A small art and electronics workshop wants a small wheeled hobby robot with a camera. A player steers it by radio around exhibition rooms and follows the picture on a screen. Visitors should see the electronics at work but not touch them. The robot also senses light ahead and to its left.

The customer supplies the wireless camera, 26 mm in diameter and 34 mm long. Its tilting stand has a 44 mm foot with three M2.5 screws on a 36 mm circle. The camera runs from its own 9 V block (0.05 kg), which rides along. The radio link uses the 433 MHz band, and software is loaded through a nine-pin serial socket. Rooms are dry and heated, with hard floors.

One person assembles each robot with hand tools, and the volume pays for no moulds or press tools.

| Need | Target or limit |
|---|---|
| Volume | 10 a year |
| Bay in the travel case, loose leads folded in | 150 long × 130 wide × 320 mm high |
| Mass, ready to drive with the 9 V block | at most 1.5 kg |
| Speed | at least 0.14 m/s |
| Steering | turns on the spot |
| Running time on one charge | 1.5 h |
| Charging | 15 V supply, either polarity, by clips or 2 mm plugs; may stay connected all weekend |
| Clearance under the body | at least 3 mm |
| Uneven floor | keeps its drive with one wheel's spot 0.5 mm out of plane |
| Lens height, camera level | at least 180 mm |
| Hand on the camera | 50 N downwards |
| Hand on the top, anywhere within the wheels | 100 N downwards |
| Radio link lost | stops within 1 s |

**Design reasoning**

**1. What the brief asks of the wheels**

The worst wheel load is a hand directly above one wheel: 100 N plus a share of the weight, taken as 110 N. Driving loads are far smaller. At 1.5 kg on two driven wheels, each carries 7.4 N.

**2. Two motors that don't fit end to end**

Turning on the spot without steering gear needs one motor per side. I choose 37 mm spur gear motors, 50:1, rated 100 rpm and 0.2 N m at 7.2 V.

- Both on one axle: each is 50 mm long behind its mounting face. Two of them, two 0.91 mm plates and 18.3 mm of wheel per side make 138 mm. The bay is 130 mm wide.
- Four driven wheels: two more motors add 282 g and take the robot past 1.5 kg.
- Chosen: one motor front left, one rear right, with idlers at the other corners. Equal thrust on both sides gives no turning moment, and the battery fits between the motors.

The price is scrub. The driven axles are parallel, 90 mm apart, so every turn drags at least one tyre sideways. I estimate that half the wheel travel is lost to slip when turning on the spot.

**3. Torque and speed at the tyre**

- Speed: π × 31 mm × 100 / 60 = 162 mm/s.
- Torque: a tyre slips at 0.8 × 7.4 N × 15.5 mm = 0.09 N m at the mass limit, under half the motor's rating. The floor can't stall the motor.
- Shaft: 110 N × 8.2 mm from boss to wheel middle, on 6 mm diameter, gives 43 MPa. Even mild steel yields only above 200 MPa.

Each tyre is a ring of rubber tube, bonded to a knurled PVC hub. An M3 grub screw holds the hub on the shaft's flat and is reached through a hole in the tread.

**4. A rigid body that must keep both tyres down**

A welded body on four level wheels can rest on its idlers and lose its drive. The idlers therefore ride 0.3 mm above the tyres' plane, so on rigid tyres one wheel's spot could be 0.6 mm out before they unload. The rubber settles under the weight and uses up part of that. The robot leans on one idler or the other by about 0.3°.

The idlers are hard acetal, which skids easily. Each turns on a stainless stub axle with 0.2 mm end play. The motor screws have 0.2 mm of float in their holes, so the height is set at assembly and not by weld accuracy.

**5. A tub wrapped round the motors**

The shaft sits 7 mm off the gearbox centre. With the gearbox above the shaft, its underside is 22.5 − 18.5 = 4.0 mm off the floor. A centred shaft would put it 3 mm below the floor.

The tub is a 0.76 mm stainless wrap between two 0.91 mm side plates. Its lower corners follow the 33 mm motor cans with 0.44 mm of air. Corners drawn round the 37 mm gearboxes with the same air would hang 2.8 mm above the floor, under the limit. Instead, each gearbox shows through a window. The window's inner corner, rounded R2, is the spot I trust least under load.

**6. Boards that need more floor than there is**

The four boards cover 94 × 95, 74 × 94, 76 × 68 and 98 × 29 mm, together 239 cm². The whole bay is 195 cm², so they are stacked.

A folded tray, 110 × 126 mm, sits on the tub above the wheels. The driver board stands on it, then the controller, with the radio and power boards above. Posts of 30 mm clear the relays (15.7 mm) and the power plugs (16.5 mm).

A hand on one side of the cover loads the tray's overhang there. Beside the opening for motors and battery, no sheet runs on inwards to balance it, so the rims and the two end strips must carry it. That needs a load test.

**7. A cover to look through and lean on**

Five 3 mm acrylic panels are cemented into a box, whose walls stand inside the tray's rim with 0.5 mm play a side. A thermoformed cover would need a mould. Visitors can't reach the boards: the largest hole is 7.5 mm, and a standard test finger is 12 mm. Phototransistors look out ahead and to the left.

A lid strip only as wide as the camera's foot, less one screw hole, would see 100 N × 101.5 / 4 over 41 × 3² / 6 mm³, or 41 MPa, against about 70 MPa at which acrylic breaks. The rest of the lid shares this, but the edge of the hole can double it, so the strip doesn't prove the lid. The whole panel with its holes must be worked out before release, and made thicker if it fails.

Two M2.5 screws hold the cover. They stand 53 mm behind the middle on the left and 55 mm ahead of it on the right, so it can't be screwed on backwards.

The camera stands on the lid, which puts the lens axis at 206 mm. The aerial is 170 mm of brass wire, close to a quarter wave. Only 39 mm is free above the radio board, so it passes through the lid and plugs into a sprung socket.

**8. Power, charging and a lost link**

- Six AA NiMH cells hold 7.2 V × 1.3 Ah = 9.4 Wh, or 1.56 h at a 6 W budget.
- The highest current is 2 × 2.2 A stalled plus 0.5 A of logic, 4.9 A, behind a 5 A fuse.
- Charging runs at 0.125 A, a tenth of the capacity, which the cells bear for days.
- Two red leads take clips and two front sockets take 2 mm plugs. Each pair has its own rectifier bridge, so polarity doesn't matter.
- Relay bridges drive the motors, each behind a 0.75 A resetting fuse. One enable relay cuts both, and the firmware must drop it after 0.5 s of radio silence.

**9. Leads that do no harm in a wrong socket**

Battery, motors, sensors, board supplies and charging inputs each have a different plug type or number of ways. Finished looms are laid through slots in the tray, and slit grommets go round them. A cable tie inside the front wall stops the red leads from being pulled out.

**Making, at ten a year**

- Wrap, side plates and tray: laser-cut 304; the wrap rolled, the tray folded on a brake. Tabs and notches locate wrap and plates for TIG stitches.
- Stub axles, hubs, idlers and sensor tubes: turned.
- Cover panels and insulating film: laser-cut. The acrylic is annealed before cementing.
- Socket block: milled acetal. Tyres: cut from tube. Aerial: bent wire.
- Boards: etched FR4, soldered by hand.
- Bought: motors, battery, switch, radio module, posts, plugs and screws. The customer supplies the camera and its stand.

**Assembly and service**

1. Weld the stub axles to the plates and the nuts to the tray, then weld the tub together.
2. Lower the motors through the tray, slide their shafts out and screw them on loosely.
3. Fit socket block, battery, strap, switch, looms and grommets.
4. Build the board stack from below, plugging each loom as its board goes in.
5. Fit the wheels. Stand the robot on a flat plate with 0.3 mm strips under the idlers, and tighten the motor screws.
6. Plug in the cover's leads, lower it, fit its two screws, then the camera and aerial.

For service, pull the aerial and undo the two cover screws. The serial socket is also under the cover, so loading software means lifting it.

**Check against the brief**

| Target | Verdict |
|---|---|
| 10 a year | met; no moulds or press tools |
| Bay | met: 128 × 115 × 288 mm over screw heads and aerial |
| Mass | met by estimate: about 1.3 kg with the 9 V block |
| Speed | met at 7.2 V and the motor's rated speed: 0.16 m/s; to be tested with a nearly flat battery |
| Turning on the spot | to be tested, because of tyre scrub |
| 1.5 h | to be tested: 1.56 h at 6 W; the camera's block must hold 0.15 A × 1.5 h = 0.23 Ah |
| Charging | to be tested over a weekend |
| Clearance | met: 3.9 mm when leaning |
| Uneven floor | to be tested: 0.6 mm, less what the tyres settle; if under 0.5 mm is left, the idlers must ride higher |
| Lens height | met: 206 mm |
| 50 N on the camera | open: the hinge slips to its 30° stop, where 50 N on top of the bezel acts 23 mm ahead of the M4 stud's root. That is 380 MPa on its 3.14 mm core, and common aluminium yields below 300 MPa. The customer must be asked for a stud of class 8.8 steel, which yields at 640 MPa, then to be tested |
| 100 N on top | to be tested at the window corners, the side plates round the axles and the tray's overhangs; the shaft holds by the sum above, the lid isn't shown to yet |
| Link lost | to be tested with the firmware |

Two more weak spots remain. The 9 V block has no holder and lies on the lid, tethered by its clip's lead; it needs a strap or holder there before release. There is no stop button, only the main switch under the tray's overhang; one has to be added, unless the workshop, still to be asked, finds the switch enough.

design.py (build123d, millimetres) builds the pieces and their assembly, and ends with product, the parts list, where each made piece names the folder of its shop programs. Its other words: bodies: what moves as one, the first standing still; joins: how the copies of a body hold; joints: a tree, each at 0 in the pose drawn; holds_by: the pair that keeps a setting, or hand, or load; flexible: thin and springy; stops: copies that meet at the end of a range; rolls: how it runs on the floor; cables: drawn only; order: each copy with the way it comes from, and how far; show: about six seconds of the product at work; along: threaded on before the wire is fixed; yearly: how many are made in a year; spec: the ratings, loads, sizes and flows of such a product; drives: what moves each axis; tools: tool points with their payload. Part 1 of 3:

FILE: design.py
"""Camera rover: a welded stainless tub on four wheels, a stack of boards under an acrylic cover, and a wireless camera on the lid.
The front is -y and the robot's left is +x."""
import math
from itertools import accumulate

from build123d import *


UP = (Align.CENTER, Align.CENTER, Align.MIN)
DOWN = (Align.CENTER, Align.CENTER, Align.MAX)
LEAD_IN = 0.3

# Wheels: like wheels stand diagonally opposite, and the grey ones are driven
AXLE_Y = 45
TYRE_D, TYRE_WALL, TYRE_GLUE = 31, 1.5, 0.05  # the tyre is bonded to the knurled hub unstretched, so it runs at its own diameter
AXLE_Z = TYRE_D / 2
HUB_D, HUB_W, HUB_X = TYRE_D - 2 * (TYRE_WALL + TYRE_GLUE), 15, 39.3
GRUB_AT, GRUB_L, GRUB_HOLE = 8, 10, 3.2  # M3 grub screw, reached through a hole in the tread
IDLER_D, IDLER_W, IDLER_BORE = 29, 8, 5
IDLER_LIFT = 0.3  # the idlers ride high, so that the rigid tub stands on its two tyres on an uneven floor too
IDLER_Z = IDLER_D / 2 + IDLER_LIFT  # the motors float 0.2 on their screws, which are tightened on a flat plate with feeler strips of the lift under both idlers
STUB_FLANGE_D, STUB_FLANGE_T, STUB_COLLAR_D, STUB_COLLAR_L, STUB_FILLET = 16, 1, 8, 8.3, 1
STUB_JOURNAL_D, STUB_JOURNAL_L = IDLER_BORE - 0.08, IDLER_W + 0.2
STUB_PILOT_D, STUB_PILOT_L = 6, 0.7
STUB_THREAD, STUB_THREAD_L, STUB_DRILL_L = 2.5, 6.5, 8.5

# Gear motor, 37 mm spur gearbox on a 520 can
GEARBOX_D, GEARBOX_L, CAN_D, CAN_L, MOTOR_OFFSET = 37, 23, 33, 23, 7
BOSS_D, BOSS_L, SHAFT_D, SHAFT_L, SHAFT_FLAT, SHAFT_FLAT_L = 12, 3.5, 6, 18.5, 5.5, 12
MOTOR_TAG_PITCH, MOTOR_TAG_L, MOTOR_THREAD_L = 22, 4, 4.5
MOTOR_THREADS = [(15.5 * math.cos(math.radians(a)), MOTOR_OFFSET + 15.5 * math.sin(math.radians(a))) for a in range(0, 360, 60)]
MOTOR_SCREWS = MOTOR_THREADS[:3]

# Tub: a wrap bent round the two motor cans, between two side plates; cut edges are deburred at the bench
SHEET, PLATE = 0.76, 0.91  # wrap and tray; the side plates, which carry axles and switch
TUB_W, TUB_R = 72, 17.7
TUB_HALF, TUB_Z, TRAY_Z = AXLE_Y + TUB_R, AXLE_Z + MOTOR_OFFSET - TUB_R, 52.5
TUB_H, WRAP_W = TRAY_Z - TUB_Z, TUB_W - 2 * PLATE
WINDOW_W, WINDOW_PAST = GEARBOX_L + 0.7, 8.4  # the gearbox is fatter than the can and shows through the corner
WINDOW_R = 2  # the window's inner corner in the floor
BOSS_PLAY, BOSS_LIFT = 0.3, 3  # the boss slides in along a short slot, whose round end is its pilot
TAB_W, TAB_PLAY = 4, 0.2  # at each weld stitch a tab of the wrap lies in a notch of the side plate
FLOOR_TABS, END_TABS = range(-30, 31, 12), (36, 42, 48)  # y along the floor, z up the end walls
TRAY_TABS = (-54, 54)  # y of the side plates' tabs in the tray
TACK_X, TACK_R, TACK_H = (-30, 0, 30), 3, 1  # tack welds between the tray and each end wall
SOCKET_X, SOCKET_Z, SOCKET_HOLE, BLOCK_SCREW_X = 9.5, 46.5, 6, 17.5
BLOCK_L, BLOCK_H, BLOCK_T = 44, 8, 9  # carries two 2 mm charging sockets behind the front holes
SOCKET_D, SOCKET_SUNK, SOCKET_COLLAR, SOCKET_TAIL = 4, 1, 2, 3  # M4 body, screwed in from behind
PACK = (51, 43.5, 29)  # six AA cells in two layers
STRAP_W, STRAP_T, STRAP_SLOT = 12, 0.8, (13, 2)
PACK_TABS, PACK_TAB_L = [(-10, -14, 4.8), (-21, -14, 2.8)], 6.5  # plus and minus: x, y and the width that keys each push-on tab
FLAG_H, FLAG_D, FLAG_L = 10, 4, 9  # insulated flag receptacles, whose leads leave level: height, and the crimp's diameter and reach

# Main switch, a 21 x 15 snap-in rocker under the tray's overhang
SWITCH_Z, SWITCH_CUT, SWITCH_RIM, SWITCH_DEPTH, SWITCH_TILT = 43.5, (19.2, 13), (21, 15, 2), 12.5, 10
SWITCH_PANELS, SWITCH_TAB_X, SWITCH_TAB_W, SWITCH_TAB_L = (0.8, 2.5), (0, 7), 4.8, 7.5

# Tray
TRAY_W, TRAY_L, RIM_H, TRAY_BEND_R, CORNER_GAP = 110, 126, 7.5, 0.8, 0.2
TRAY_TOP = TRAY_Z + SHEET
OPENING, OPENING_CORNER = (70, 88), 10  # the motors and the battery go in here
LEFT_SCREW_Y, RIGHT_SCREW_Y, RIM_SCREW_Z = 53, -55, 57.5  # unequal, so the cover can be screwed on one way round only
RIM_HOLES = [(1, LEFT_SCREW_Y, 2.9), (-1, RIGHT_SCREW_Y, 2.9), (1, 58.5, 1.5)]  # side, y and diameter
GROMMETS = [(-20, -51), (20, -51), (24, 52)]
GROMMET_HOLE, GROMMET_BORE, GROMMET_D, GROMMET_GROOVE, GROMMET_LIP = 8, 5, 12, 1, 1.8
LEAD_SLOT, GROMMET_SLIT = 2.5, 0.2  # finished looms are laid in from the opening, and the slit grommets put round them
WELD_NUT, WELD_NUT_PILOT = (7.5, 3), (4.5, 0.55)  # M3 to DIN 929, under the tray: across flats and height; diameter and height
FUSE_AT, FUSE_BOX, FUSE_HEAD = (0, -54), (16, 8, 9), (10.9, 3.8, 4)  # holder, and what stands out of a low-profile mini blade fuse

# Cover
PANEL, COVER_W, COVER_L, LID_TOP = 3, 107.5, 123.5, 161.5  # 0.5 clear of the rim all round
COVER_Z = TRAY_TOP + 0.07  # it stands on the inside radius of the rim
INSERT_D, INSERT_FLANGE = 3.5, (4.8, 0.5)  # knurled M2.5 inserts; the screw draws their flange against the inside of the wall
INSERT_PROUD, INSERT_NOSE_D = 0.2, 2.7  # a shallow cone rides in over the rim; the two screws turn the cover 0.3 degrees in its play and seat both noses
INSERT_HOLE = INSERT_D + 0.1  # room for their cement
WALL_H = LID_TOP - PANEL - COVER_Z
SENSOR_Z, FRONT_SENSOR_X, LEFT_SENSOR_Y = 152.5, -44, -54.5
SENSOR_NOSE_D, SENSOR_NOSE_L, SENSOR_TUBE_D, SENSOR_TUBE_L = 7, 3.5, 8, 27
SENSOR_BORE, SENSOR_SEAT_D, SENSOR_SEAT_L = 5.1, 5.9, 12
SENSOR_HOLE = SENSOR_NOSE_D + 0.2
LEAD_HOLE_Z, RED_LEAD_D = 73, 1.9
CABLE_TIE, CABLE_TIE_HEAD = (2.5, 1), (5, 4.7, 3.6)  # the strap's width and thickness; the head's length, width and height
FRONT_HOLES = [(0, LEAD_HOLE_Z, 7.5), (-28.5, 66.5, 6), (-8, 151.5, 7), (FRONT_SENSOR_X, SENSOR_Z, SENSOR_HOLE)]
LEFT_HOLES = [(-21, SENSOR_Z, 7), (LEFT_SENSOR_Y, SENSOR_Z, SENSOR_HOLE)]
AERIAL_AT, AERIAL_HOLE, LID_SPARE_AT, LID_SPARE_D = (-39.5, 30), 5, (-35, 43.5), 5

# Board stack. Each board is drawn about the robot's centre line: right, front, left and rear edge
BOARD_T, BOARD_HOLE, FILM_T = 1.6, 3.2, 0.25
STANDOFF_L, LONG_POST, SHORT_POST = 6, 30, 25
STANDOFF_STUD, STANDOFF_THREAD_L, POST_THREAD_L, POST_HEXAGON = 6, 4.5, 8, 3
DRIVER_EDGES, CONTROL_EDGES = (-47, -42, 47, 53), (-46.5, -40.5, 27.5, 53.5)
RADIO_EDGES, POWER_EDGES = (-50, -28.5, 26, 39.5), (-49, -58, 49, -29)
DRIVER_Z = TRAY_TOP + FILM_T + STANDOFF_L
CONTROL_Z = DRIVER_Z + BOARD_T + LONG_POST
RADIO_Z, POWER_Z = CONTROL_Z + BOARD_T + SHORT_POST, CONTROL_Z + BOARD_T + LONG_POST
DRIVER_TOP, CONTROL_TOP, RADIO_TOP, POWER_TOP = (z + BOARD_T for z in (DRIVER_Z, CONTROL_Z, RADIO_Z, POWER_Z))
STANDOFFS = [(x, y) for x in (-42.5, 42.5) for y in (-37.5, 48.5)]
RADIO_POSTS = [(x, y) for x in (-35, 13) for y in (-22, 21)]
POWER_POSTS = [(x, -36) for x in (-4.5, -41.5, 22.5)]
LOWER_POSTS = RADIO_POSTS + POWER_POSTS[:1]
POWER_SPARE_HOLES = [(x, -54.5) for x in (-45.5, 45.5)]
LEAD_NOTCH, LEAD_NOTCH_R = (13, 7), 2  # the red leads and their tie pass the power board here as the cover is lifted
FILM_NOTCH_R = GROMMET_D / 2 + 1

# Plugs and other large parts on the boards: x, y and turn
# Each kind of circuit has a housing of its own, so that no plug enters a header that would harm it
SIGNAL_PITCH, POWER_PITCH, SENSOR_PITCH, RIBBON_PITCH, PAD_PITCH = 2.5, 3.96, 2, 1.27, 2.8  # JST XH, JST VH, JST PH, IDC ribbon, soldered leads
SIGNAL_SHELL, POWER_SHELL, SENSOR_SHELL = (4.9, 5.8, 7, 9.5), (3.9, 8.5, 9.4, 16.5), (3.9, 4.5, 6, 8)  # length over the pins, width, height, mated height
SHELL_WALL, SHELL_FLOOR, WIRE_SUNK, PLUG_GRIP = 0.8, 2, 1, 0.06
POWER_BASE, POWER_PIN = (6.8, 3.2), (1.14, 10.9)  # JST B2P-VH and B4P-VH, open headers with no boss: width and height of the base and of a pin
POWER_LOCK_Y, POWER_LOCK_OVER, POWER_LATCH = 2, 1.5, (4, 2)  # the lock wall keys the plug: its place behind the pins and length over them; the latch's width and thickness
BATTERY_PLUG, FRONT_MOTOR_PLUG, REAR_MOTOR_PLUG = (26, -36, 0), (-17, -36, 0), (11, 47, 0)
CONTROL_SUPPLY_PLUG, RADIO_SUPPLY_PLUG = (-43, 37, 90), (29, 48.5, 0)
FRONT_SENSOR_PLUG, LEFT_SENSOR_PLUG = (43, 3.5, 90), (43, 27.3, 90)
ANALOGUE_PLUG, CHARGER_PLUG = (33, -18, 90), (-43, -22.5, 90)
DRIVER_LOOM_PLUG, CONTROL_LOOM_PLUG = (32, 14, 90), (24.5, 23, 90)
CONTROL_RIBBON_PLUG, RADIO_RIBBON_PLUG = (-19, 33, 0), (-14, 12, 0)
RIBBON_HEADER, RIBBON_EXIT = (20.3, 8.9, 9), 10.5
TRIMMERS = [(-30, -34, 0), (7, -34, 0), (42, 16, 90), (42, 38.5, 90)]
TRIMMER_D, TRIMMER_T, TRIMMER_AXIS = 12, 4, 8
RELAY, RELAY_X, RELAY_Y = (28.8, 12.5, 15.7), -14, (3.5, -12, 44, 30.5, 17)
STRIP_WAYS, STRIP_PITCH, STRIP_H, STRIP_X, STRIP_Y = 20, 2.54, 8.5, (-42.5, 19.5), 27.2
SMOOTHING_CAN, SMOOTHING_AT = (12.5, 20), [(24, -47.5), (38, -47.5)]  # capacitors: diameter and height
FILTER_CAN, FILTER_AT = (10, 19), (-18, -36.5)
SERIAL_AT, SERIAL_FLANGE, SERIAL_HOLES, SERIAL_DEPTH = (2, 35), (30.8, 12.5), 25, 9.6  # DE-9 socket to IEC 60807-3
SERIAL_PITCH, SERIAL_ROW_PITCH, SERIAL_SETBACK, SERIAL_LEG_L = 2.77, 2.84, 4.94, 3  # the row of four legs and both board locks lie that far behind the flange
SERIAL_LEGS = [(4, SERIAL_PITCH, SERIAL_SETBACK, 1), (5, SERIAL_PITCH, SERIAL_SETBACK + SERIAL_ROW_PITCH, 1), (2, SERIAL_HOLES, SERIAL_SETBACK, 3.2)]  # count, pitch, setback, hole
MODULE_AT, MODULE = (-47, 7), (55, 21, 1)
CONTROL_SUPPLY_PADS = [(-44, -7.5), (-44, -4)]
ANALOGUE_PADS = [(25, -28 + k * PAD_PITCH) for k in range(4)]
RADIO_SUPPLY_PADS = [(20, 36.5), (23.5, 36.5)]
CHARGER_PADS = [(-37, -55.5 + k * PAD_PITCH) for k in range(6)]
RED_LEAD_PLUG, SOCKET_PLUG = (12.5, -53.5, 0), (31, -53.5, 0)  # the two charging inputs, on top of the power board and under it

# Main aerial, a quarter wave at 433 MHz: straights and bends from its foot
AERIAL_D, SLEEVE_D, AERIAL_SOCKET_D, AERIAL_SOCKET_L, AERIAL_IN = 1.5, 4, 3, 6, 5
AERIAL_STRAIGHTS, AERIAL_BENDS = (70, 66, 10, 3), ((4.5, 100), (9, 60), (32, 6))  # bend: angle and radius
SLEEVE_BORE, SLEEVE_UPPER = 1.45, 56
AERIAL_GRIP, AERIAL_JAW_L = 0.08, 3.5  # the socket's four jaws close by that much

# Camera stand, bought with the camera
STAND_Y, FOOT_D, FOOT_T, FLARE_D, FLARE_H, POST_D = -6, 44, 2.5, 23, 11, 10.5
FOOT_CHAMFER, FLARE_FILLET = 0.8, 4
FOOT_SCREWS = [(18 * math.cos(math.radians(a)), 18 * math.sin(math.radians(a))) for a in (90, 210, 330)]
PIVOT_H, TONGUE_T, LUG_D = 22, 3, 10
TILT, LUG_TAIL, STOP_R = 30, 3.4, 4.75  # two slanted faces of the lug's tail, that far from the pivot, land on the lap's floor
PIVOT_Z, LAP_FLOOR = LID_TOP + PIVOT_H, PIVOT_H - STOP_R
LUG_COLLAR_Z, LUG_COLLAR_T = 5.5, 1
LUG_THREAD, LUG_PITCH, LUG_TOP = 4, 0.7, 14

# Wireless camera, a closed bought unit, measured along the lens from the seam between shell and bezel
LENS_Z, SEAM_Y = 206, -11
SHELL_D, SHELL_L, BAND_D, BAND_L, SHELL_FLAT, SHELL_FLAT_W = 26, 22, 26.8, 10, 12.6, 9
SHELL_THREAD_L = 5.5
BEZEL_D, BEZEL_L, BEZEL_BORE, BEZEL_FILLET = 25.4, 10.3, 21.4, 0.8
BACK_T, BACK_CAP_D, BACK_CAP_UP, BACK_CAP_T, MICROPHONE_X, MICROPHONE_D = 1.6, 7, 2.3, 0.5, -7, 0.8
STUB_AERIAL_UP, STUB_AERIAL_HOLE = 8.5, 3
CAMERA_LEAD_DOWN, CAMERA_LEAD_D, LEAD_BUSH_D = 6.5, 2.4, 4
LAMP_FRONT, LAMP_BOARD_T, LAMP_CIRCLE, LAMPS, LAMP_D, LAMP_H = 4, 0.8, 17, 12, 3, 5.3
LENS_D, LENS_RING_D, LENS_RING_L = 7, 12.4, 5.7

# The camera's lead, as sold with it, lies bundled round the stand
REGULATOR_D, REGULATOR_L, REGULATOR_END_L = 12.5, 17, 9
REGULATOR_AT = (0.5, -25, LID_TOP + FOOT_T + REGULATOR_D / 2)
BARREL_D, BARREL_L, BARREL_AT, BARREL_TURN = 10, 31, (11, 9, 175), 19
TIE_D, TIE_ALONG, TIE_UP = 0.8, 9, 3  # a twist tie holds the barrel to the post
TAG, TAG_LEAN = (0.3, 15, 7), 29  # paper flag on the lead
CLIP_AT, CLIP_TURN, CLIP, SNAP_PITCH = (-42, -17, 187), -54, (26, 13, 3), 12.7  # PP3 snaps
NINE_VOLT_AT = (-26, -47, LID_TOP)  # in use the camera's 9 V block lies along the lid's front, tethered by the clip's lead

# The two red charging leads end in bare tips: place and heading
LEAD_TIPS = [((-14.5, -145, 57), (0.1, -1, -0.3)), ((11, -142.5, 71), (1, -0.8, -0.4))]


# ---------------------------------------------------------------- chassis

def tub_outline(inset=0):
    """The tub seen from the side, standing on its floor."""
    with BuildSketch() as outline:
        with Locations((0, inset)):
            Rectangle(2 * (TUB_HALF - inset), TUB_H - inset, align=(Align.CENTER, Align.MIN))
        fillet(outline.vertices().group_by(Axis.Y)[0], TUB_R - inset)
    return outline.sketch


def tub_tabs(play=0):
    """The wrap's tabs seen from the side."""
    with BuildSketch() as tabs:
        with Locations(*[(y, SHEET / 2) for y in FLOOR_TABS]):
            Rectangle(TAB_W + play, SHEET)
        with Locations(*[(side * (TUB_HALF - SHEET / 2), z - TUB_Z) for side in (1, -1) for z in END_TABS]):
            Rectangle(SHEET, TAB_W + play)
    return tabs.sketch


def make_tub_wrap():
    with BuildPart() as wrap:
        with BuildSketch(Plane.YZ):
            add(tub_outline())
            add(tub_outline(SHEET), mode=Mode.SUBTRACT)
        extrude(amount=WRAP_W / 2, both=True)
        extrude(Plane.YZ * tub_tabs(), amount=TUB_W / 2, both=True)
        window = TUB_R + WINDOW_PAST
        with BuildSketch() as windows:
            with Locations(*[(side * (WRAP_W - WINDOW_W) / 2, -side * (TUB_HALF - window / 2)) for side in (1, -1)]):
                Rectangle(WINDOW_W, window)
            fillet(windows.vertices().sort_by_distance((0, 0, 0))[:2], WINDOW_R)
        extrude(amount=window, mode=Mode.SUBTRACT)
        with GridLocations(0, PACK[1] + STRAP_T, 1, 2):
            Box(*STRAP_SLOT, SHEET, align=UP, mode=Mode.SUBTRACT)
        with BuildSketch(Plane.XZ.offset(TUB_HALF)):
            with Locations((0, SOCKET_Z - TUB_Z)):
                with GridLocations(2 * SOCKET_X, 0, 2, 1):
                    Circle(SOCKET_HOLE / 2)
                with GridLocations(2 * BLOCK_SCREW_X, 0, 2, 1):
                    Circle(2.9 / 2)
        extrude(amount=-SHEET, mode=Mode.SUBTRACT)
    return wrap.part


def make_left_side_plate():
    with BuildPart() as plate:
        with BuildSketch():
            add(tub_outline())
            add(tub_tabs(TAB_PLAY), mode=Mode.SUBTRACT)
            with Locations(*[(y, TUB_H + SHEET / 2) for y in TRAY_TABS]):
                Rectangle(TAB_W, SHEET)
            with Locations((-AXLE_Y, AXLE_Z - TUB_Z)):
                lift = BOSS_LIFT / 2 * math.cos(math.radians(45))
                with Locations((lift, lift)):
                    SlotCenterToCenter(BOSS_LIFT, BOSS_D + BOSS_PLAY, rotation=45, mode=Mode.SUBTRACT)
                with Locations(*MOTOR_SCREWS):
                    Circle(3.4 / 2, mode=Mode.SUBTRACT)
            with Locations((AXLE_Y, IDLER_Z - TUB_Z)):
                Circle(STUB_PILOT_D / 2 + 0.1, mode=Mode.SUBTRACT)
        extrude(amount=PLATE)
    return plate.part


def make_right_side_plate():
    with BuildPart() as plate:
        add(make_left_side_plate())
        with Locations((0, SWITCH_Z - TUB_Z)):
            Box(*SWITCH_CUT, PLATE, align=UP, mode=Mode.SUBTRACT)
    return plate.part


def tray_section(width):
    with BuildSketch() as section:
        Rectangle(width, RIM_H, align=(Align.CENTER, Align.MIN))
        fillet(section.vertices().group_by(Axis.Y)[0], TRAY_BEND_R + SHEET)
        with BuildSketch(mode=Mode.SUBTRACT) as inside:
            with Locations((0, SHEET)):
                Rectangle(width - 2 * SHEET, RIM_H, align=(Align.CENTER, Align.MIN))
            fillet(inside.vertices().group_by(Axis.Y)[0], TRAY_BEND_R)
    return section.sketch


def tray_holes():
    with BuildSketch() as holes:
        Rectangle(*OPENING)
        chamfer(holes.vertices(), OPENING_CORNER)
        with Locations(*GROMMETS):
            Circle(GROMMET_HOLE / 2 + 0.05)  # the grommet's maker allows 0.2 over and nothing under
        for x, y in GROMMETS:
            with Locations((x, y - math.copysign(GROMMET_D / 2, y))):
                Rectangle(LEAD_SLOT, GROMMET_D)
        with Locations(*STANDOFFS):
            Circle(WELD_NUT_PILOT[0] / 2 + 0.1)
        with Locations(*[(side * (TUB_W - PLATE) / 2, y) for side in (1, -1) for y in TRAY_TABS]):
            Rectangle(PLATE + TAB_PLAY, TAB_W + TAB_PLAY)
    return holes.sketch


def make_tray():
    bend = TRAY_BEND_R + SHEET
    with BuildPart() as tray:
        extrude(Plane.XZ * tray_section(TRAY_W), amount=TRAY_L / 2 - bend, both=True)
        extrude(Plane.YZ * tray_section(TRAY_L), amount=TRAY_W / 2 - bend, both=True)
        with Locations((0, 0, bend)):  # above the bends the side rims run past the ends of the other two
            with GridLocations(TRAY_W - SHEET, 0, 2, 1):
                Box(SHEET, TRAY_L, RIM_H - bend, align=UP)
            with GridLocations(0, TRAY_L - SHEET, 1, 2):
                Box(TRAY_W - 2 * (SHEET + CORNER_GAP), SHEET, RIM_H - bend, align=UP)
        extrude(tray_holes(), amount=SHEET, mode=Mode.SUBTRACT)
        for side, y, d in RIM_HOLES:
            with Locations((side * TRAY_W / 2, y, RIM_SCREW_Z - TRAY_Z)):
                Cylinder(d / 2, 4 * SHEET, rotation=(0, 90, 0), mode=Mode.SUBTRACT)
    return tray.part


def make_weld_tack():
    """A bead in the groove between the front wall's top edge, which is its origin, and the tray's bend."""
    with BuildPart() as tack:
        with Locations((0, TACK_R - TACK_H)):
            Sphere(TACK_R)
        Box(2 * TACK_R, 2 * TACK_R, TACK_R, align=(Align.CENTER, Align.MIN, Align.MAX), mode=Mode.SUBTRACT)
        with BuildSketch(Plane.YZ) as rim:
            with Locations((TUB_HALF - TRAY_L / 2, 0)):
                Rectangle(RIM_H, RIM_H, align=Align.MIN)
            fillet(rim.vertices().group_by(Axis.X)[0].sort_by(Axis.Y)[0], TRAY_BEND_R + SHEET)
        extrude(amount=TACK_R, both=True, mode=Mode.SUBTRACT)
    return tack.part


def rims(part, radius):
    """The round edges of that radius, from the bottom up."""
    return part.edges().filter_by(GeomType.CIRCLE).filter_by(lambda e: abs(e.radius - radius) < 0.005).sort_by(Axis.Z)


def make_stub_axle():
    end = STUB_COLLAR_L + STUB_JOURNAL_L
    with BuildPart() as stub:
        Cylinder(STUB_PILOT_D / 2, STUB_PILOT_L, align=DOWN)
        Cylinder(STUB_FLANGE_D / 2, STUB_FLANGE_T, align=UP)
        Cylinder(STUB_COLLAR_D / 2, STUB_COLLAR_L, align=UP)
        fillet(rims(stub, STUB_COLLAR_D / 2)[0], STUB_FILLET)
        Cylinder(STUB_JOURNAL_D / 2, end, align=UP)
        chamfer([rims(stub, STUB_JOURNAL_D / 2)[-1], rims(stub, STUB_COLLAR_D / 2)[-1], rims(stub, STUB_PILOT_D / 2)[0]], LEAD_IN)
        with Locations((0, 0, end)):
            Hole(STUB_THREAD / 2, STUB_THREAD_L)
            Hole(2.05 / 2, STUB_DRILL_L)
    return stub.part


def make_hub():
    with BuildPart() as hub:
        Cylinder(HUB_D / 2, HUB_W, align=UP)
        Hole(SHAFT_D / 2)
        chamfer(hub.edges().filter_by(GeomType.CIRCLE), LEAD_IN)
        with BuildSketch(Plane.XZ):
            with Locations((0, GRUB_AT)):
                Circle(3 / 2)
        extrude(amount=-HUB_D / 2, mode=Mode.SUBTRACT)
    return hub.part


def make_tyre():
    with BuildPart() as tyre:
        Cylinder(TYRE_D / 2, HUB_W, align=UP)
        Hole(TYRE_D / 2 - TYRE_WALL)
        with BuildSketch(Plane.XZ):
            with Locations((0, GRUB_AT)):
                Circle(GRUB_HOLE / 2)
        extrude(amount=-TYRE_D / 2, mode=Mode.SUBTRACT)
    return tyre.part


def make_idler():
    with BuildPart() as idler:
        Cylinder(IDLER_D / 2, IDLER_W, align=UP)
        Hole(IDLER_BORE / 2)
        chamfer(idler.edges().filter_by(GeomType.CIRCLE), LEAD_IN)
    return idler.part


def make_socket_block():
    with BuildPart() as block:
        Box(BLOCK_L, BLOCK_H, BLOCK_T, align=DOWN)
        with GridLocations(2 * SOCKET_X, 0, 2, 1):
            CounterSinkHole(SOCKET_D / 2, SOCKET_D / 2 + SOCKET_SUNK, counter_sink_angle=90)
        with GridLocations(2 * BLOCK_SCREW_X, 0, 2, 1):
            Hole(2.5 / 2)
    return block.part


# ---------------------------------------------------------------- cover

def wall(length, holes=()):
    with BuildSketch() as outline:
        Rectangle(length, WALL_H, align=(Align.CENTER, Align.MIN))
        for along, z, d in holes:
            with Locations((along, z - COVER_Z)):
                Circle(d / 2, mode=Mode.SUBTRACT)
    return outline.sketch


def make_front_wall():
    with BuildPart() as panel:
        extrude(wall(COVER_W - 2 * PANEL, FRONT_HOLES), amount=PANEL)
    return panel.part


def make_rear_wall():
    with BuildPart() as panel:
        extrude(wall(COVER_W - 2 * PANEL), amount=PANEL)
    return panel.part


def make_left_wall():
    with BuildPart() as panel:
        extrude(wall(COVER_L, [*LEFT_HOLES, (LEFT_SCREW_Y, RIM_SCREW_Z, INSERT_HOLE)]), amount=PANEL)
    return panel.part


def make_right_wall():
    with BuildPart() as panel:
        extrude(wall(COVER_L, [(-RIGHT_SCREW_Y, RIM_SCREW_Z, INSERT_HOLE)]), amount=PANEL)
    return panel.part


def make_lid():
    with BuildPart() as lid:
        with BuildSketch():
            RectangleRounded(TRAY_W, TRAY_L, 1)
            for at, d in ((AERIAL_AT, AERIAL_HOLE), (LID_SPARE_AT, LID_SPARE_D), *[((x, STAND_Y + y), 2.9) for x, y in FOOT_SCREWS]):
                with Locations(at):
                    Circle(d / 2, mode=Mode.SUBTRACT)
        extrude(amount=PANEL)
    return lid.part


def make_sensor_tube():
    with BuildPart() as tube:
        Cylinder(SENSOR_TUBE_D / 2, SENSOR_TUBE_L, align=DOWN)
        Cylinder(SENSOR_NOSE_D / 2, SENSOR_NOSE_L, align=UP)
        chamfer([rims(tube, SENSOR_NOSE_D / 2)[-1], rims(tube, SENSOR_TUBE_D / 2)[0]], LEAD_IN)
        Hole(SENSOR_BORE / 2)
        with Locations((0, 0, -SENSOR_TUBE_L)):
            Cylinder(SENSOR_SEAT_D / 2, SENSOR_SEAT_L, align=UP, mode=Mode.SUBTRACT)
    return tube.part


# ---------------------------------------------------------------- boards

def board_outline(edges, holes):
    right, front, left, rear = edges
    with BuildSketch() as outline:
        with Locations((right, front)):
            Rectangle(left - right, rear - front, align=Align.MIN)
        with Locations(*holes):
            Circle(BOARD_HOLE / 2, mode=Mode.SUBTRACT)
    return outline.sketch


def make_insulator():
    with BuildPart() as film:
        extrude(board_outline(DRIVER_EDGES, STANDOFFS), amount=FILM_T)
        with Locations(GROMMETS[-1]):
            Hole(FILM_NOTCH_R)
    return film.part


def make_driver_board():
    with BuildPart() as board:
        extrude(board_outline(DRIVER_EDGES, STANDOFFS + LOWER_POSTS), amount=BOARD_T)
        for place, ways in ((BATTERY_PLUG, 4), (FRONT_MOTOR_PLUG, 2), (REAR_MOTOR_PLUG, 2)):
            with Locations(place[:2]):
                with GridLocations(POWER_PITCH, 0, ways, 1):
                    Hole(1.7 / 2)
    return board.part


def make_controller_board():
    with BuildPart() as board:
        extrude(board_outline(CONTROL_EDGES, RADIO_POSTS + POWER_POSTS), amount=BOARD_T)
    return board.part


def make_radio_board():
    with BuildPart() as board:
        extrude(board_outline(RADIO_EDGES, RADIO_POSTS), amount=BOARD_T)
        for count, pitch, setback, hole in SERIAL_LEGS:
            with Locations((SERIAL_AT[0], SERIAL_AT[1] - setback)):
                with GridLocations(pitch, 0, count, 1):
                    Hole(hole / 2)
    return board.part


def make_power_board():
    with BuildPart() as board:
        extrude(board_outline(POWER_EDGES, POWER_POSTS + POWER_SPARE_HOLES), amount=BOARD_T)
        with BuildSketch():
            with Locations((0, POWER_EDGES[1])):
                RectangleRounded(LEAD_NOTCH[0], 2 * LEAD_NOTCH[1], LEAD_NOTCH_R)
        extrude(amount=BOARD_T, mode=Mode.SUBTRACT)
    return board.part


def aerial_path(straights):
    """The centre line of the aerial, which leans back above the lid."""
    with BuildLine(Plane.YZ) as path:
        leg = Line((0, 0), (0, straights[0]))
        for (angle, radius), length in zip(AERIAL_BENDS, straights[1:]):
            bend = JernArc(leg @ 1, leg % 1, radius, -angle)
            leg = Line(bend @ 1, bend @ 1 + (bend % 1) * length)
    return path.wire()


def make_aerial_wire():
    with BuildPart() as wire:
        with BuildSketch():
            Circle(AERIAL_D / 2)
        sweep(path=aerial_path(AERIAL_STRAIGHTS))
        chamfer([face.edge() for face in wire.faces().filter_by(GeomType.PLANE)], LEAD_IN)
    return wire.part


def make_aerial_sleeve():
    with BuildPart() as sleeve:
        with BuildSketch():
            Circle(SLEEVE_D / 2)
            Circle(SLEEVE_BORE / 2, mode=Mode.SUBTRACT)
        sweep(path=aerial_path((AERIAL_STRAIGHTS[0] - AERIAL_IN, SLEEVE_UPPER)))
    return sleeve.part


# ---------------------------------------------------------------- camera and stand, bought

def make_stand():
    with BuildPart() as stand:
        Cylinder(FOOT_D / 2, FOOT_T, align=UP)
        chamfer(rims(stand, FOOT_D / 2)[-1], FOOT_CHAMFER)
        with Locations((0, 0, FOOT_T)):
            Cone(FLARE_D / 2, POST_D / 2, FLARE_H - FOOT_T, align=UP)
        Cylinder(POST_D / 2, PIVOT_H, align=UP)
        fillet([rims(stand, FLARE_D / 2)[0], rims(stand, POST_D / 2)[0]], FLARE_FILLET)
        with Locations((0, 0, PIVOT_H)):
            Sphere(POST_D / 2)
        with Locations((TONGUE_T / 2, 0, LAP_FLOOR)):  # half lap for the lug
            Box(POST_D, 2 * POST_D, 2 * POST_D, align=(Align.MAX, Align.CENTER, Align.MIN), mode=Mode.SUBTRACT)
        with Locations((0, 0, PIVOT_H)):
            Cylinder(3 / 2, 2 * POST_D, rotation=(0, 90, 0), mode=Mode.SUBTRACT)
        with Locations(*FOOT_SCREWS):
            Hole(2.9 / 2)
    return stand.part


def make_camera_lug():
    with BuildPart() as lug:
        with Locations((0, 0, -LUG_TAIL)):
            Cylinder(LUG_D / 2, LUG_TAIL + LUG_COLLAR_Z, align=UP)
        Box(TONGUE_T, 2 * LUG_D, 4 * LUG_D, mode=Mode.INTERSECT)
        for stop in (-TILT, TILT):
            split(bisect_by=Plane.XY.rotated((stop, 0, 0)).offset(-STOP_R))
        with Locations((0, 0, LUG_COLLAR_Z)):
            Cylinder(LUG_D / 2, LUG_COLLAR_T, align=UP)
            Cylinder(LUG_THREAD / 2, LUG_TOP - LUG_COLLAR_Z, align=UP)
        chamfer(rims(lug, LUG_THREAD / 2)[-1], LEAD_IN)
        Cylinder(3.2 / 2, LUG_D, rotation=(0, 90, 0), mode=Mode.SUBTRACT)
    return lug.part


def make_camera_shell():
    with BuildPart() as shell:
        Cylinder(SHELL_D / 2, SHELL_L, align=DOWN)
        Cylinder(BAND_D / 2, BAND_L, align=DOWN)
        chamfer([*rims(shell, BAND_D / 2), rims(shell, SHELL_D / 2)[0]], LEAD_IN)
        with BuildSketch(Plane.XZ.offset(SHELL_FLAT)):  # flat for the lock nut
            with Locations((0, SEAM_Y - STAND_Y)):
                Rectangle(SHELL_D, SHELL_FLAT_W)
        extrude(amount=1, mode=Mode.SUBTRACT)
        with BuildSketch(Plane.XZ.offset(SHELL_FLAT)):
            with Locations((0, SEAM_Y - STAND_Y)):
                Circle(LUG_THREAD / 2)
        extrude(amount=-SHELL_THREAD_L, mode=Mode.SUBTRACT)
    return shell.part


def make_bezel():
    with BuildPart() as bezel:
        Cylinder(BEZEL_D / 2, BEZEL_L, align=UP)
        with Locations((0, 0, BEZEL_L)):
            Hole(BEZEL_BORE / 2, BEZEL_L - LAMP_FRONT + LAMP_BOARD_T)
        fillet(rims(bezel, BEZEL_D / 2)[-1], BEZEL_FILLET)
        chamfer([rims(bezel, BEZEL_BORE / 2)[-1], rims(bezel, BEZEL_D / 2)[0]], LEAD_IN)
    return bezel.part


def make_camera_back():
    with BuildPart() as back:
        Cylinder(SHELL_D / 2, BACK_T, align=DOWN)
        chamfer(rims(back, SHELL_D / 2)[0], LEAD_IN)
        for at, d in (((0, STUB_AERIAL_UP), STUB_AERIAL_HOLE), ((0, -CAMERA_LEAD_DOWN), LEAD_BUSH_D), ((MICROPHONE_X, 0), MICROPHONE_D)):
            with Locations(at):
                Hole(d / 2)
        with Locations((0, BACK_CAP_UP, -BACK_T)):
            Cylinder(BACK_CAP_D / 2, BACK_CAP_T, align=UP, mode=Mode.SUBTRACT)
    return back.part


def make_back_cap():
    with BuildPart() as cap:
        Cylinder(BACK_CAP_D / 2, BACK_CAP_T, align=UP)
    return cap.part


def make_lamp_board():
    with BuildPart() as board:
        Cylinder(BEZEL_BORE / 2, LAMP_BOARD_T, align=DOWN)
    return board.part


def make_lamp():
    with BuildPart() as lamp:
        Cylinder(LAMP_D / 2, LAMP_H, align=UP)
        fillet(rims(lamp, LAMP_D / 2)[-1], LAMP_D / 2 - 0.1)
    return lamp.part


def make_lens_ring():
    with BuildPart() as ring:
        Cylinder(LENS_RING_D / 2, LENS_RING_L, align=UP)
        Hole(LENS_D / 2)
        chamfer(rims(ring, LENS_RING_D / 2)[-1], LEAD_IN)
    return ring.part


def make_camera_module():
    with BuildPart() as module:
        Cylinder(LENS_D / 2, LENS_RING_L, align=UP)
        with Locations((0, 0, LENS_RING_L)):
            Cone(1.4, LENS_D / 2 - 0.4, 1.5, align=DOWN, mode=Mode.SUBTRACT)  # hood
    return module.part


# ---------------------------------------------------------------- other bought parts

def make_gear_motor():
    with BuildPart() as motor:
        with Locations((0, MOTOR_OFFSET)):
            Cylinder(CAN_D / 2, GEARBOX_L + CAN_L, align=DOWN)
            fillet(rims(motor, CAN_D / 2)[0], 2)
            Cylinder(GEARBOX_D / 2, GEARBOX_L, align=DOWN)
            chamfer(rims(motor, GEARBOX_D / 2), 0.5)
        with Locations((0, MOTOR_OFFSET, -GEARBOX_L - CAN_L)):
            Cylinder(4, 2.5, align=DOWN)  # rear bearing
            with GridLocations(MOTOR_TAG_PITCH, 0, 2, 1):
                Box(0.5, 3, MOTOR_TAG_L, align=DOWN)
        with Locations(*MOTOR_THREADS):
            Hole(3 / 2, MOTOR_THREAD_L)
        Cylinder(BOSS_D / 2, BOSS_L, align=UP)  # holds the bronze output bush
        with Locations((0, 0, BOSS_L)):
            Hole(SHAFT_D / 2 + 0.03, 12)
    return motor.part


def make_motor_shaft():
    with BuildPart() as shaft:
        with Locations((0, 0, SHAFT_L)):
            Cylinder(SHAFT_D / 2, SHAFT_L - BOSS_L + 11.9, align=DOWN)
        chamfer(rims(shaft, SHAFT_D / 2)[-1], 0.5)
        with Locations((0, SHAFT_FLAT - SHAFT_D / 2, SHAFT_L)):
            Box(SHAFT_D, SHAFT_D, SHAFT_FLAT_L, align=(Align.CENTER, Align.MIN, Align.MAX), mode=Mode.SUBTRACT)
    return shaft.part


def make_motor_capacitor():
    """A disc on two legs that lie across the motor's tags."""
    with BuildPart() as capacitor:
        with Locations((0, 6)):
            Cylinder(2.5, 2)
        with BuildSketch():
            with BuildLine():
                Polyline((-MOTOR_TAG_PITCH / 2 - 1, 0.25), (-8, 0.25), (-4, 6), (4, 6), (8, 0.25), (MOTOR_TAG_PITCH / 2 + 1, 0.25))
            trace(line_width=0.5)
        extrude(amount=0.25, both=True)
    return capacitor.part


def make_battery_pack():
    with BuildPart() as pack:
        with BuildSketch(Plane.YZ):
            with Locations((0, PACK[2] / 2)):
                RectangleRounded(PACK[1], PACK[2], 7)
        extrude(amount=PACK[0] / 2, both=True)
        for x, y, width in PACK_TABS:
            with Locations((x, y, PACK[2])):
                Box(0.5, width, PACK_TAB_L, align=UP)
    return pack.part


def make_flag(width):
    """Insulated flag receptacle for a tab of that width; its lead leaves toward -y."""
    with BuildPart() as flag:
        Box(FLAG_D - 0.5, width + 2.5, FLAG_H - FLAG_D / 2, align=UP)
        with BuildSketch(Plane.XZ.offset(FLAG_L)):
            with Locations((0, FLAG_H - FLAG_D / 2)):
                Circle(FLAG_D / 2)
        extrude(amount=-FLAG_L - (width + 2.5) / 2)
        Box(0.5 - PLUG_GRIP, width + 0.2, PACK_TAB_L + 0.5, align=UP, mode=Mode.SUBTRACT)
    return flag.part


def make_battery_strap():
    with BuildPart() as strap:
        with BuildSketch(Plane.YZ) as loop:
            for grow, mode in ((STRAP_T, Mode.ADD), (0, Mode.SUBTRACT)):
                with BuildSketch(mode=mode) as side:
                    with Locations((0, -SHEET - grow)):
                        Rectangle(PACK[1] + 2 * grow, PACK[2] + SHEET + 2 * grow, align=(Align.CENTER, Align.MIN))
                    fillet(side.vertices().group_by(Axis.Y)[-1], 7 + grow)
        extrude(amount=STRAP_W / 2, both=True)
    return strap.part


def make_switch_housing():
    length, width = SWITCH_CUT
    with BuildPart() as housing:
        Box(*SWITCH_RIM, align=UP)
        fillet(housing.edges().filter_by(Axis.Z), 1)
        chamfer(housing.faces().sort_by(Axis.Z)[-1].edges(), 0.5)
        Box(length - 0.3, width - 0.3, SWITCH_DEPTH, align=DOWN)
        with BuildSketch(Plane.XZ):  # snap wedges, whose slopes take every panel thickness
            end = length / 2 - 0.2
            Polygon((end, -SWITCH_PANELS[0]), (end + 0.75, -SWITCH_PANELS[1] - 0.4), (end, -0.65 * SWITCH_DEPTH), align=None)
            mirror(about=Plane.YZ)
        extrude(amount=0.22 * width, both=True)
        with Locations((0, 0, -4.6)):  # well for the rocker
            Box(length - 2.3, width - 1.7, SWITCH_RIM[0], align=UP, mode=Mode.SUBTRACT)
        with Locations((0, 0, SWITCH_RIM[2] / 2)):
            Cylinder(0.65, width - 0.8, rotation=(90, 0, 0), mode=Mode.SUBTRACT)
        with Locations(*[(x, 0, -SWITCH_DEPTH) for x in SWITCH_TAB_X]):
            Box(0.8, SWITCH_TAB_W, SWITCH_TAB_L, align=DOWN)
            with Locations((0, 0, -0.6 * SWITCH_TAB_L)):
                Cylinder(SWITCH_TAB_W / 7, 2, rotation=(0, 90, 0), mode=Mode.SUBTRACT)
    return housing.part


def make_switch_rocker():
    r, dip = SWITCH_CUT[0] / 2 - 1.3, SWITCH_RIM[2] / 2 + 0.3
    tip = dip + r * math.tan(math.radians(SWITCH_TILT))
    with BuildPart() as level:
        with BuildSketch(Plane.XZ):
            Circle(r)
            Polygon((0, dip), (r, tip), (r, -2), (-r, -2), (-r, tip), align=None, mode=Mode.INTERSECT)
        extrude(amount=SWITCH_CUT[1] / 2 - 1, both=True)
        Cylinder(0.6, SWITCH_CUT[1] - 0.9, rotation=(90, 0, 0))
    with BuildPart() as rocker:  # switched off
        with Locations(Location((0, 0, SWITCH_RIM[2] / 2), (0, -SWITCH_TILT, 0))):
            add(level.part)
    return rocker.part


def make_fuse_holder():
    with BuildPart() as holder:
        Box(*FUSE_BOX, align=UP)
        fillet(holder.edges().filter_by(Axis.X).group_by(Axis.Z)[-1], 1.5)
        with Locations((0, 0, FUSE_BOX[2])):
            Box(*FUSE_HEAD, align=UP)
    return holder.part


def make_charging_socket():
    with BuildPart() as socket:
        Cylinder(SOCKET_D / 2, BLOCK_T - SOCKET_SUNK, align=UP)
        Hole(2 / 2)
        with BuildSketch():
            RegularPolygon(6 / 2, 6, major_radius=False)
        extrude(amount=-SOCKET_COLLAR)
        Cylinder(2 / 2, SOCKET_COLLAR + SOCKET_TAIL, align=DOWN)
    return socket.part


def make_grommet():
    with BuildPart() as grommet:
        with Locations((0, 0, GROMMET_LIP / 2), (0, 0, -GROMMET_GROOVE - GROMMET_LIP / 2)):
            Cylinder(GROMMET_D / 2, GROMMET_LIP)
        fillet(grommet.edges().filter_by(GeomType.CIRCLE), 0.4 * GROMMET_LIP)
        Cylinder(GROMMET_HOLE / 2, GROMMET_GROOVE, align=DOWN)
        Hole(GROMMET_BORE / 2)
        fillet(rims(grommet, GROMMET_BORE / 2), 0.2 * GROMMET_LIP)
        Box(GROMMET_D, GROMMET_SLIT, GROMMET_D, align=(Align.MIN, Align.CENTER, Align.CENTER), mode=Mode.SUBTRACT)
    return grommet.part


def make_standoff():
    with BuildPart() as standoff:
        with BuildSketch():
            RegularPolygon(5.5 / 2, 6, major_radius=False, rotation=30)
        extrude(amount=STANDOFF_L)
        Cylinder(3 / 2, STANDOFF_STUD, align=DOWN)
        with Locations((0, 0, STANDOFF_L)):
            Hole(3 / 2, STANDOFF_THREAD_L)
    return standoff.part


def make_post(length, stud):
    """Round M3 spacer, tapped at the top; its hexagon foot has a stud or is tapped too."""
    with BuildPart() as post:
        with BuildSketch():
            RegularPolygon(5.5 / 2, 6, major_radius=False, rotation=30)
        extrude(amount=POST_HEXAGON)
        Cylinder(5.4 / 2, length, align=UP)
        Cylinder(3 / 2, POST_THREAD_L, align=DOWN if stud else UP, mode=Mode.ADD if stud else Mode.SUBTRACT)
        with Locations((0, 0, length)):
            Hole(3 / 2, POST_THREAD_L)
    return post.part


def make_header(ways, pitch=SIGNAL_PITCH, shell=SIGNAL_SHELL):
    over, width, height, _ = shell
    length = (ways - 1) * pitch + over
    with BuildPart() as header:
        Box(length, width, height, align=UP)
        with Locations((0, 0, SHELL_FLOOR)):
            Box(length - 2 * SHELL_WALL, width - 2 * SHELL_WALL, height, align=UP, mode=Mode.SUBTRACT)
            with Locations((0, -width / 2)):
                Box(1.5, width, height, align=UP, mode=Mode.SUBTRACT)  # keyway
            with GridLocations(pitch, 0, ways, 1):
                Box(0.64, 0.64, 4, align=UP)
    return header.part


def make_plug(ways, pitch=SIGNAL_PITCH, shell=SIGNAL_SHELL):
    over, width, height, mated = shell
    length = (ways - 1) * pitch + over
    with BuildPart() as plug:
        with Locations((0, 0, SHELL_FLOOR)):
            Box(length - 2 * SHELL_WALL, width - 2 * SHELL_WALL + PLUG_GRIP, mated - SHELL_FLOOR, align=UP)
            with Locations((0, -width / 4)):
                Box(1.3, width / 2, height - SHELL_FLOOR, align=UP)  # key
            with GridLocations(pitch, 0, ways, 1):
                Box(0.64, 0.64, 4.2, align=UP, mode=Mode.SUBTRACT)
        with Locations((0, 0, mated)):
            Box(length, width - 1, 1, align=DOWN)  # grip
            with GridLocations(pitch, 0, ways, 1):
                Hole(0.35 * pitch, WIRE_SUNK)
    return plug.part


def make_power_header(ways):
    (over, width, height, _), (base_w, base_h), (pin, pin_h) = POWER_SHELL, POWER_BASE, POWER_PIN
    span = (ways - 1) * POWER_PITCH
    with BuildPart() as header:
        with Locations((0, POWER_LOCK_Y)):
            Box(span + over, base_w, base_h, align=(Align.CENTER, Align.MAX, Align.MIN))
            Box(span + POWER_LOCK_OVER, width - base_w, height, align=(Align.CENTER, Align.MIN, Align.MIN))
        with GridLocations(POWER_PITCH, 0, ways, 1):
            Box(pin, pin, pin_h, align=UP)
        chamfer(header.edges().group_by(Axis.Z)[-1], LEAD_IN)
    return header.part


def make_power_plug(ways):
    (over, width, height, mated), (base_w, base_h), (pin, pin_h), (latch_w, latch_t) = POWER_SHELL, POWER_BASE, POWER_PIN, POWER_LATCH
    wall_t = width - base_w
    with BuildPart() as plug:
        with Locations((0, POWER_LOCK_Y, base_h)):
            Box((ways - 1) * POWER_PITCH + over, base_w, mated - base_h, align=(Align.CENTER, Align.MAX, Align.MIN))
        with Locations((0, POWER_LOCK_Y, height + LEAD_IN)):  # the latch rocks on this bridge over the lock wall
            Box(latch_w, wall_t, latch_t, align=(Align.CENTER, Align.MIN, Align.MIN))
            with Locations((0, wall_t)):
                Box(latch_w, latch_t, height, align=(Align.CENTER, Align.MIN, Align.CENTER))
        with GridLocations(POWER_PITCH, 0, ways, 1):
            Box(pin - PLUG_GRIP, pin - PLUG_GRIP, pin_h + LEAD_IN, align=UP, mode=Mode.SUBTRACT)
            with Locations((0, 0, mated)):
                Hole(0.35 * POWER_PITCH, WIRE_SUNK)
    return plug.part


def make_ribbon_header():
    length, width, height = RIBBON_HEADER
    with BuildPart() as header:
        Box(length, width, height, align=UP)
        with Locations((0, 0, 2.5)):
            Box(length - 2.5, width - 2.5, height, align=UP, mode=Mode.SUBTRACT)
            with Locations((0, -width / 2)):
                Box(4.2, width, height, align=UP, mode=Mode.SUBTRACT)  # keyway
    return header.part


def make_ribbon_plug():
    length, width, height = RIBBON_HEADER
    with BuildPart() as plug:
        with Locations((0, 0, 2.5)):
            Box(length - 2.5, width - 2.5 + PLUG_GRIP, RIBBON_EXIT, align=UP)
            with Locations((0, -width / 4)):
                Box(3.8, width / 2 - 0.6, height - 2.5, align=UP)  # key
    return plug.part


def make_trimmer():
    with BuildPart() as trimmer:
        with BuildSketch(Plane.XZ):
            with Locations((0, TRIMMER_AXIS)):
                Circle(TRIMMER_D / 2)
            Rectangle(TRIMMER_D - 2, TRIMMER_AXIS, align=(Align.CENTER, Align.MIN))
            with Locations((0, TRIMMER_AXIS)):
                Circle(1.5, mode=Mode.SUBTRACT)
        extrude(amount=TRIMMER_T / 2, both=True)
    return trimmer.part

def make_trimmer_rotor():
    with BuildPart() as rotor:
        Cylinder(1.5, TRIMMER_T, align=DOWN)
        Cylinder(2.6, 1, align=UP)
        with Locations((0, 0, 1)):
            Box(3.6, 0.7, 1.4, mode=Mode.SUBTRACT)
    return rotor.part


def make_relay():
    with BuildPart() as relay:
        Box(*RELAY, align=UP)
        fillet(relay.edges().group_by(Axis.Z)[-1], 0.5)
    return relay.part


def make_socket_strip():
    with BuildPart() as strip:
        Box(STRIP_PITCH, STRIP_WAYS * STRIP_PITCH, STRIP_H, align=UP)
        with Locations((0, 0, STRIP_H)):
            with GridLocations(0, STRIP_PITCH, 1, STRIP_WAYS):
                Box(1, 1, 6, align=DOWN, mode=Mode.SUBTRACT)
    return strip.part


def make_capacitor(d, height):
    with BuildPart() as can:
        Cylinder(d / 2, height, align=UP)
        fillet(rims(can, d / 2)[-1], 0.8)
        with Locations((0, 0, 2.5)):
            Torus(d / 2 + 0.4, 0.8, mode=Mode.SUBTRACT)  # the bead over its seal
        with Locations((0, 0, height)):
            Hole(d / 2 - 1.5, 0.2)
    return can.part


def serial_d(grow):
    with BuildSketch() as outline:
        Trapezoid(16.4 + 2 * grow, 6.8 + 2 * grow, 80, rotation=180)
        fillet(outline.vertices(), 2 + grow)
    return outline.sketch


def make_serial_shell():
    with BuildPart() as shell:
        with BuildSketch():
            RectangleRounded(*SERIAL_FLANGE, 1)
        extrude(amount=0.8)
        extrude(serial_d(0.5), amount=6.5)
        extrude(serial_d(0), amount=6.5, mode=Mode.SUBTRACT)
        with BuildSketch():
            with GridLocations(SERIAL_HOLES, 0, 2, 1):
                RegularPolygon(4.75 / 2, 6, major_radius=False)
        extrude(amount=5.6)
        with Locations((0, 0, 5.6)):
            with GridLocations(SERIAL_HOLES, 0, 2, 1):
                Hole(1.2, 4)
    return shell.part


def make_serial_insert():
    with BuildPart() as insert:
        Box(*SERIAL_FLANGE, SERIAL_DEPTH, align=DOWN)
        with Locations((0, 2, -2)):
            Box(SERIAL_FLANGE[0], SERIAL_FLANGE[1], SERIAL_DEPTH, align=DOWN, mode=Mode.SUBTRACT)
        Box(18, 10, SERIAL_DEPTH, align=DOWN)
        extrude(serial_d(0), amount=6.5)
        for count, y in ((5, SERIAL_ROW_PITCH / 2), (4, -SERIAL_ROW_PITCH / 2)):
            with Locations((0, y, 6.5)):
                with GridLocations(SERIAL_PITCH, 0, count, 1):
                    Hole(0.6, 5)
        with BuildSketch(Plane.XZ.offset(SERIAL_FLANGE[1] / 2)):
            for count, pitch, setback, hole in SERIAL_LEGS:
                with Locations((0, -setback)):
                    with GridLocations(pitch, 0, count, 1):
                        Circle(hole / 2 - 0.15)
        extrude(amount=SERIAL_LEG_L)
    return insert.part


def make_radio_module():
    with BuildPart() as module:
        with Locations((0, MODULE[1] / 2 + 2.5)):
            Box(*MODULE, align=UP)
        with Locations((0, 1.25, MODULE[2] / 2)):
            Box(20 * 2.54, 2.5, 2.5)  # its pin row
    return module.part


def make_radio_chips():
    with BuildPart() as chips:
        for x, y, size in ((-2, 11, (9, 4, 1.5)), (18, 11, (4, 9, 1.5)), (7, 13, (3, 3, 1.2)), (-13, 17, (3, 3, 1.2))):
            with Locations((x, y, MODULE[2])):
                Box(*size, align=UP)
        with Locations((-22, 18, MODULE[2])):
            Cylinder(5.5 / 2, 2, align=UP)  # tuning capacitor
        with Locations((4, 20, MODULE[2]), (-8, 6, MODULE[2])):
            with GridLocations(3.5, 0, 8, 1):
                Box(1.2, 2, 0.6, align=UP)
    return chips.part


def make_aerial_socket():
    with BuildPart() as socket:
        Cylinder(AERIAL_SOCKET_D / 2, AERIAL_SOCKET_L, align=UP)
        with Locations((0, 0, AERIAL_SOCKET_L)):
            Hole((AERIAL_D - AERIAL_GRIP) / 2, AERIAL_IN)
            with PolarLocations(0, 2, angular_range=180):
                Box(2 * AERIAL_SOCKET_D, 0.4, AERIAL_JAW_L, align=DOWN, mode=Mode.SUBTRACT)
    return socket.part


def make_phototransistor():
    with BuildPart() as sensor:
        Cylinder(5.8 / 2, 1, align=DOWN)
        Cylinder(5 / 2, 7.6, align=UP)
        fillet(rims(sensor, 5 / 2)[-1], 2.4)
        with GridLocations(2.54, 0, 2, 1):
            Box(0.5, 0.5, SENSOR_SEAT_L + 1, align=DOWN)
    return sensor.part


def make_stub_aerial():
    with BuildPart() as aerial:
        with BuildLine(Plane.YZ) as path:
            root = JernArc((0, 0), (0, -1), 50, -15)
            tip = Line(root @ 1, root @ 1 + (root % 1) * 15)
        for along, d in ((0, 4.8), (0.25, 4.3), (0.5, 3.9), (0.75, 3.7), (1, 3.6)):
            with BuildSketch(Plane(path.wire() @ along, x_dir=(1, 0, 0), z_dir=path.wire() % along)):
                Circle(d / 2)
        loft()
        with BuildSketch(Plane(tip @ 1, z_dir=tip % 1)):
            Circle(4.4 / 2)
        extrude(amount=4)
        fillet(aerial.edges(Select.LAST).filter_by(GeomType.CIRCLE).sort_by(Axis.Z)[0], 1.2)
        Cylinder(STUB_AERIAL_HOLE / 2, BACK_T, align=UP)
    return aerial.part


def make_regulator():
    with BuildPart() as can:
        Cylinder(REGULATOR_D / 2, REGULATOR_L)
        chamfer(can.edges().filter_by(GeomType.CIRCLE), 0.4)
    return can.part


def make_regulator_end():
    with BuildPart() as end:
        Cylinder(11 / 2, 3.5, align=UP)
        fillet(rims(end, 11 / 2)[-1], 1.5)
        Cylinder(7.5 / 2, 6.5, align=UP)
        fillet(rims(end, 7.5 / 2)[-1], 1)
        Cylinder(5 / 2, REGULATOR_END_L, align=UP)
    return end.part


def make_barrel(pin):
    """Moulded 5.5 x 2.1 barrel plug or socket, with a ribbed tail."""
    with BuildPart() as barrel:
        Cylinder(BARREL_D / 2, 19, align=UP)
        fillet(rims(barrel, BARREL_D / 2), 0.8)
        Cylinder(5 / 2, BARREL_L, align=UP)
        for k in range(4):
            with Locations((0, 0, BARREL_L - 3 * k)):
                Cylinder(3 + 0.45 * k, 2, align=DOWN)
        Cylinder((5.5 if pin else 5.5 - PLUG_GRIP) / 2, 9.5, align=DOWN if pin else UP, mode=Mode.ADD if pin else Mode.SUBTRACT)
    return barrel.part


def make_twist_tie():
    """One turn round the post, one round the barrel, and the twisted ends; x runs along the barrel."""
    turn = math.radians(BARREL_TURN)
    gap = (BARREL_AT[1] - STAND_Y) * math.cos(turn) - BARREL_AT[0] * math.sin(turn)
    post, barrel = (POST_D + TIE_D) / 2 - 0.02, (BARREL_D + TIE_D) / 2 - 0.02
    with BuildPart() as tie:
        with Locations((0, 0, TIE_UP)):
            Torus(post, TIE_D / 2)
        with Locations((TIE_ALONG, gap, 0)):
            Torus(barrel, TIE_D / 2, rotation=(0, 90, 0))
        link = ((post, 0, TIE_UP), (TIE_ALONG - 1, 3, TIE_UP + 0.3), (TIE_ALONG, gap - math.sqrt(barrel ** 2 - TIE_UP ** 2), TIE_UP))
        ends = ((TIE_ALONG, gap, barrel), (14, 7, 8), (17.5, 3, 14), (18, 1.5, 23), (20, 8.5, 36))
        for points in (link, ends):
            with BuildLine() as path:
                leg = Spline(*points)
            with BuildSketch(Plane(leg @ 0, z_dir=leg % 0)):
                Circle(TIE_D / 2 - 0.05)
            sweep(path=path.wire())
    return tie.part


def make_lead_tag():
    with BuildPart() as tag:
        with Locations((0, 5.5)):
            Box(*TAG, align=(Align.CENTER, Align.MIN, Align.CENTER))
        Box(TAG[0], 5.5, 3, align=(Align.CENTER, Align.MIN, Align.CENTER))
        Cylinder(CAMERA_LEAD_D / 2 + TAG[0], 3)
        Hole(CAMERA_LEAD_D / 2)
    return tag.part


def make_lead_bush():
    with BuildPart() as bush:
        Cylinder(LEAD_BUSH_D / 2, BACK_T, align=DOWN)
        Hole(CAMERA_LEAD_D / 2)
    return bush.part


def make_ferrule():
    with BuildPart() as ferrule:
        Cylinder(1.2 / 2, 4, align=UP)
        Cylinder(RED_LEAD_D / 2, 0.8, align=UP)
    return ferrule.part


def make_cable_tie():
    # Drawn tight round both red leads; with its head it is too large for their hole
    (width, t), r = CABLE_TIE, RED_LEAD_D
    with BuildPart() as tie:
        with Locations((-r - t / 2, 0, -r - CABLE_TIE_HEAD[2] / 2)):
            Box(*CABLE_TIE_HEAD)
            fillet(tie.edges().filter_by(Axis.Z), CABLE_TIE_HEAD[0] / 5)
            fillet(tie.faces().sort_by(Axis.Z)[0].edges(), t / 3)
            Box(2 * t, width + 0.6, CABLE_TIE_HEAD[2], mode=Mode.SUBTRACT)
            Box(t, width, CABLE_TIE_HEAD[2])  # the tail, cut flush
        with BuildSketch(Plane.XZ):
            for size, mode in ((r + t, Mode.ADD), (r, Mode.SUBTRACT)):
                Circle(size, mode=mode)
                Rectangle(size, size, align=Align.MAX, mode=mode)
        extrude(amount=width / 2, both=True)
    return tie.part


def make_clip():
    with BuildPart() as clip:
        with BuildSketch():
            SlotOverall(*CLIP[:2])
            with Locations((0, CLIP[1] / 2)):
                Rectangle(6, 4)
        extrude(amount=CLIP[2])
        fillet(clip.edges().group_by(Axis.Z)[-1], 0.8)
    return clip.part


def make_clip_snaps():
    with BuildPart() as snaps:
        with Locations((SNAP_PITCH / 2, 0)):
            Cylinder(7 / 2, 0.5, align=UP)
            Cylinder(5.7 / 2, 3.2, align=UP)
        with Locations((SNAP_PITCH / 2, 0, 3.2)):
            Hole(3.4 / 2, 2.5)
        with Locations((-SNAP_PITCH / 2, 0)):
            Cylinder(8.6 / 2, 3.2, align=UP)
        with Locations((-SNAP_PITCH / 2, 0, 3.2)):
            Hole(5.8 / 2, 2.7)
            with PolarLocations(3.6, 6):
                Box(2, 0.6, 2.2, align=DOWN, mode=Mode.SUBTRACT)
    return snaps.part


def make_screw(d, length, head_d, head_h, crown, key=None):
    """Machine screw with a hexagon socket for that key, or else a cross recess."""
    with BuildPart() as screw:
        Cylinder(head_d / 2, head_h, align=UP)
        fillet(rims(screw, head_d / 2)[-1], crown)
        Cylinder(d / 2, length, align=DOWN)
        chamfer(rims(screw, d / 2)[0], 0.12 * d)
        with BuildSketch(Plane.XY.offset(head_h)):
            if key:
                RegularPolygon(key / 2, 6, major_radius=False)
            else:
                Rectangle(d, 0.6)
                Rectangle(0.6, d)
        extrude(amount=-0.55 * head_h, mode=Mode.SUBTRACT)
    return screw.part


def make_grub_screw():
    with BuildPart() as screw:
        Cylinder(3 / 2, GRUB_L, align=DOWN)
        chamfer(rims(screw, 3 / 2)[0], 0.36)
        with BuildSketch():
            RegularPolygon(1.5 / 2, 6, major_radius=False)
        extrude(amount=-2, mode=Mode.SUBTRACT)
    return screw.part
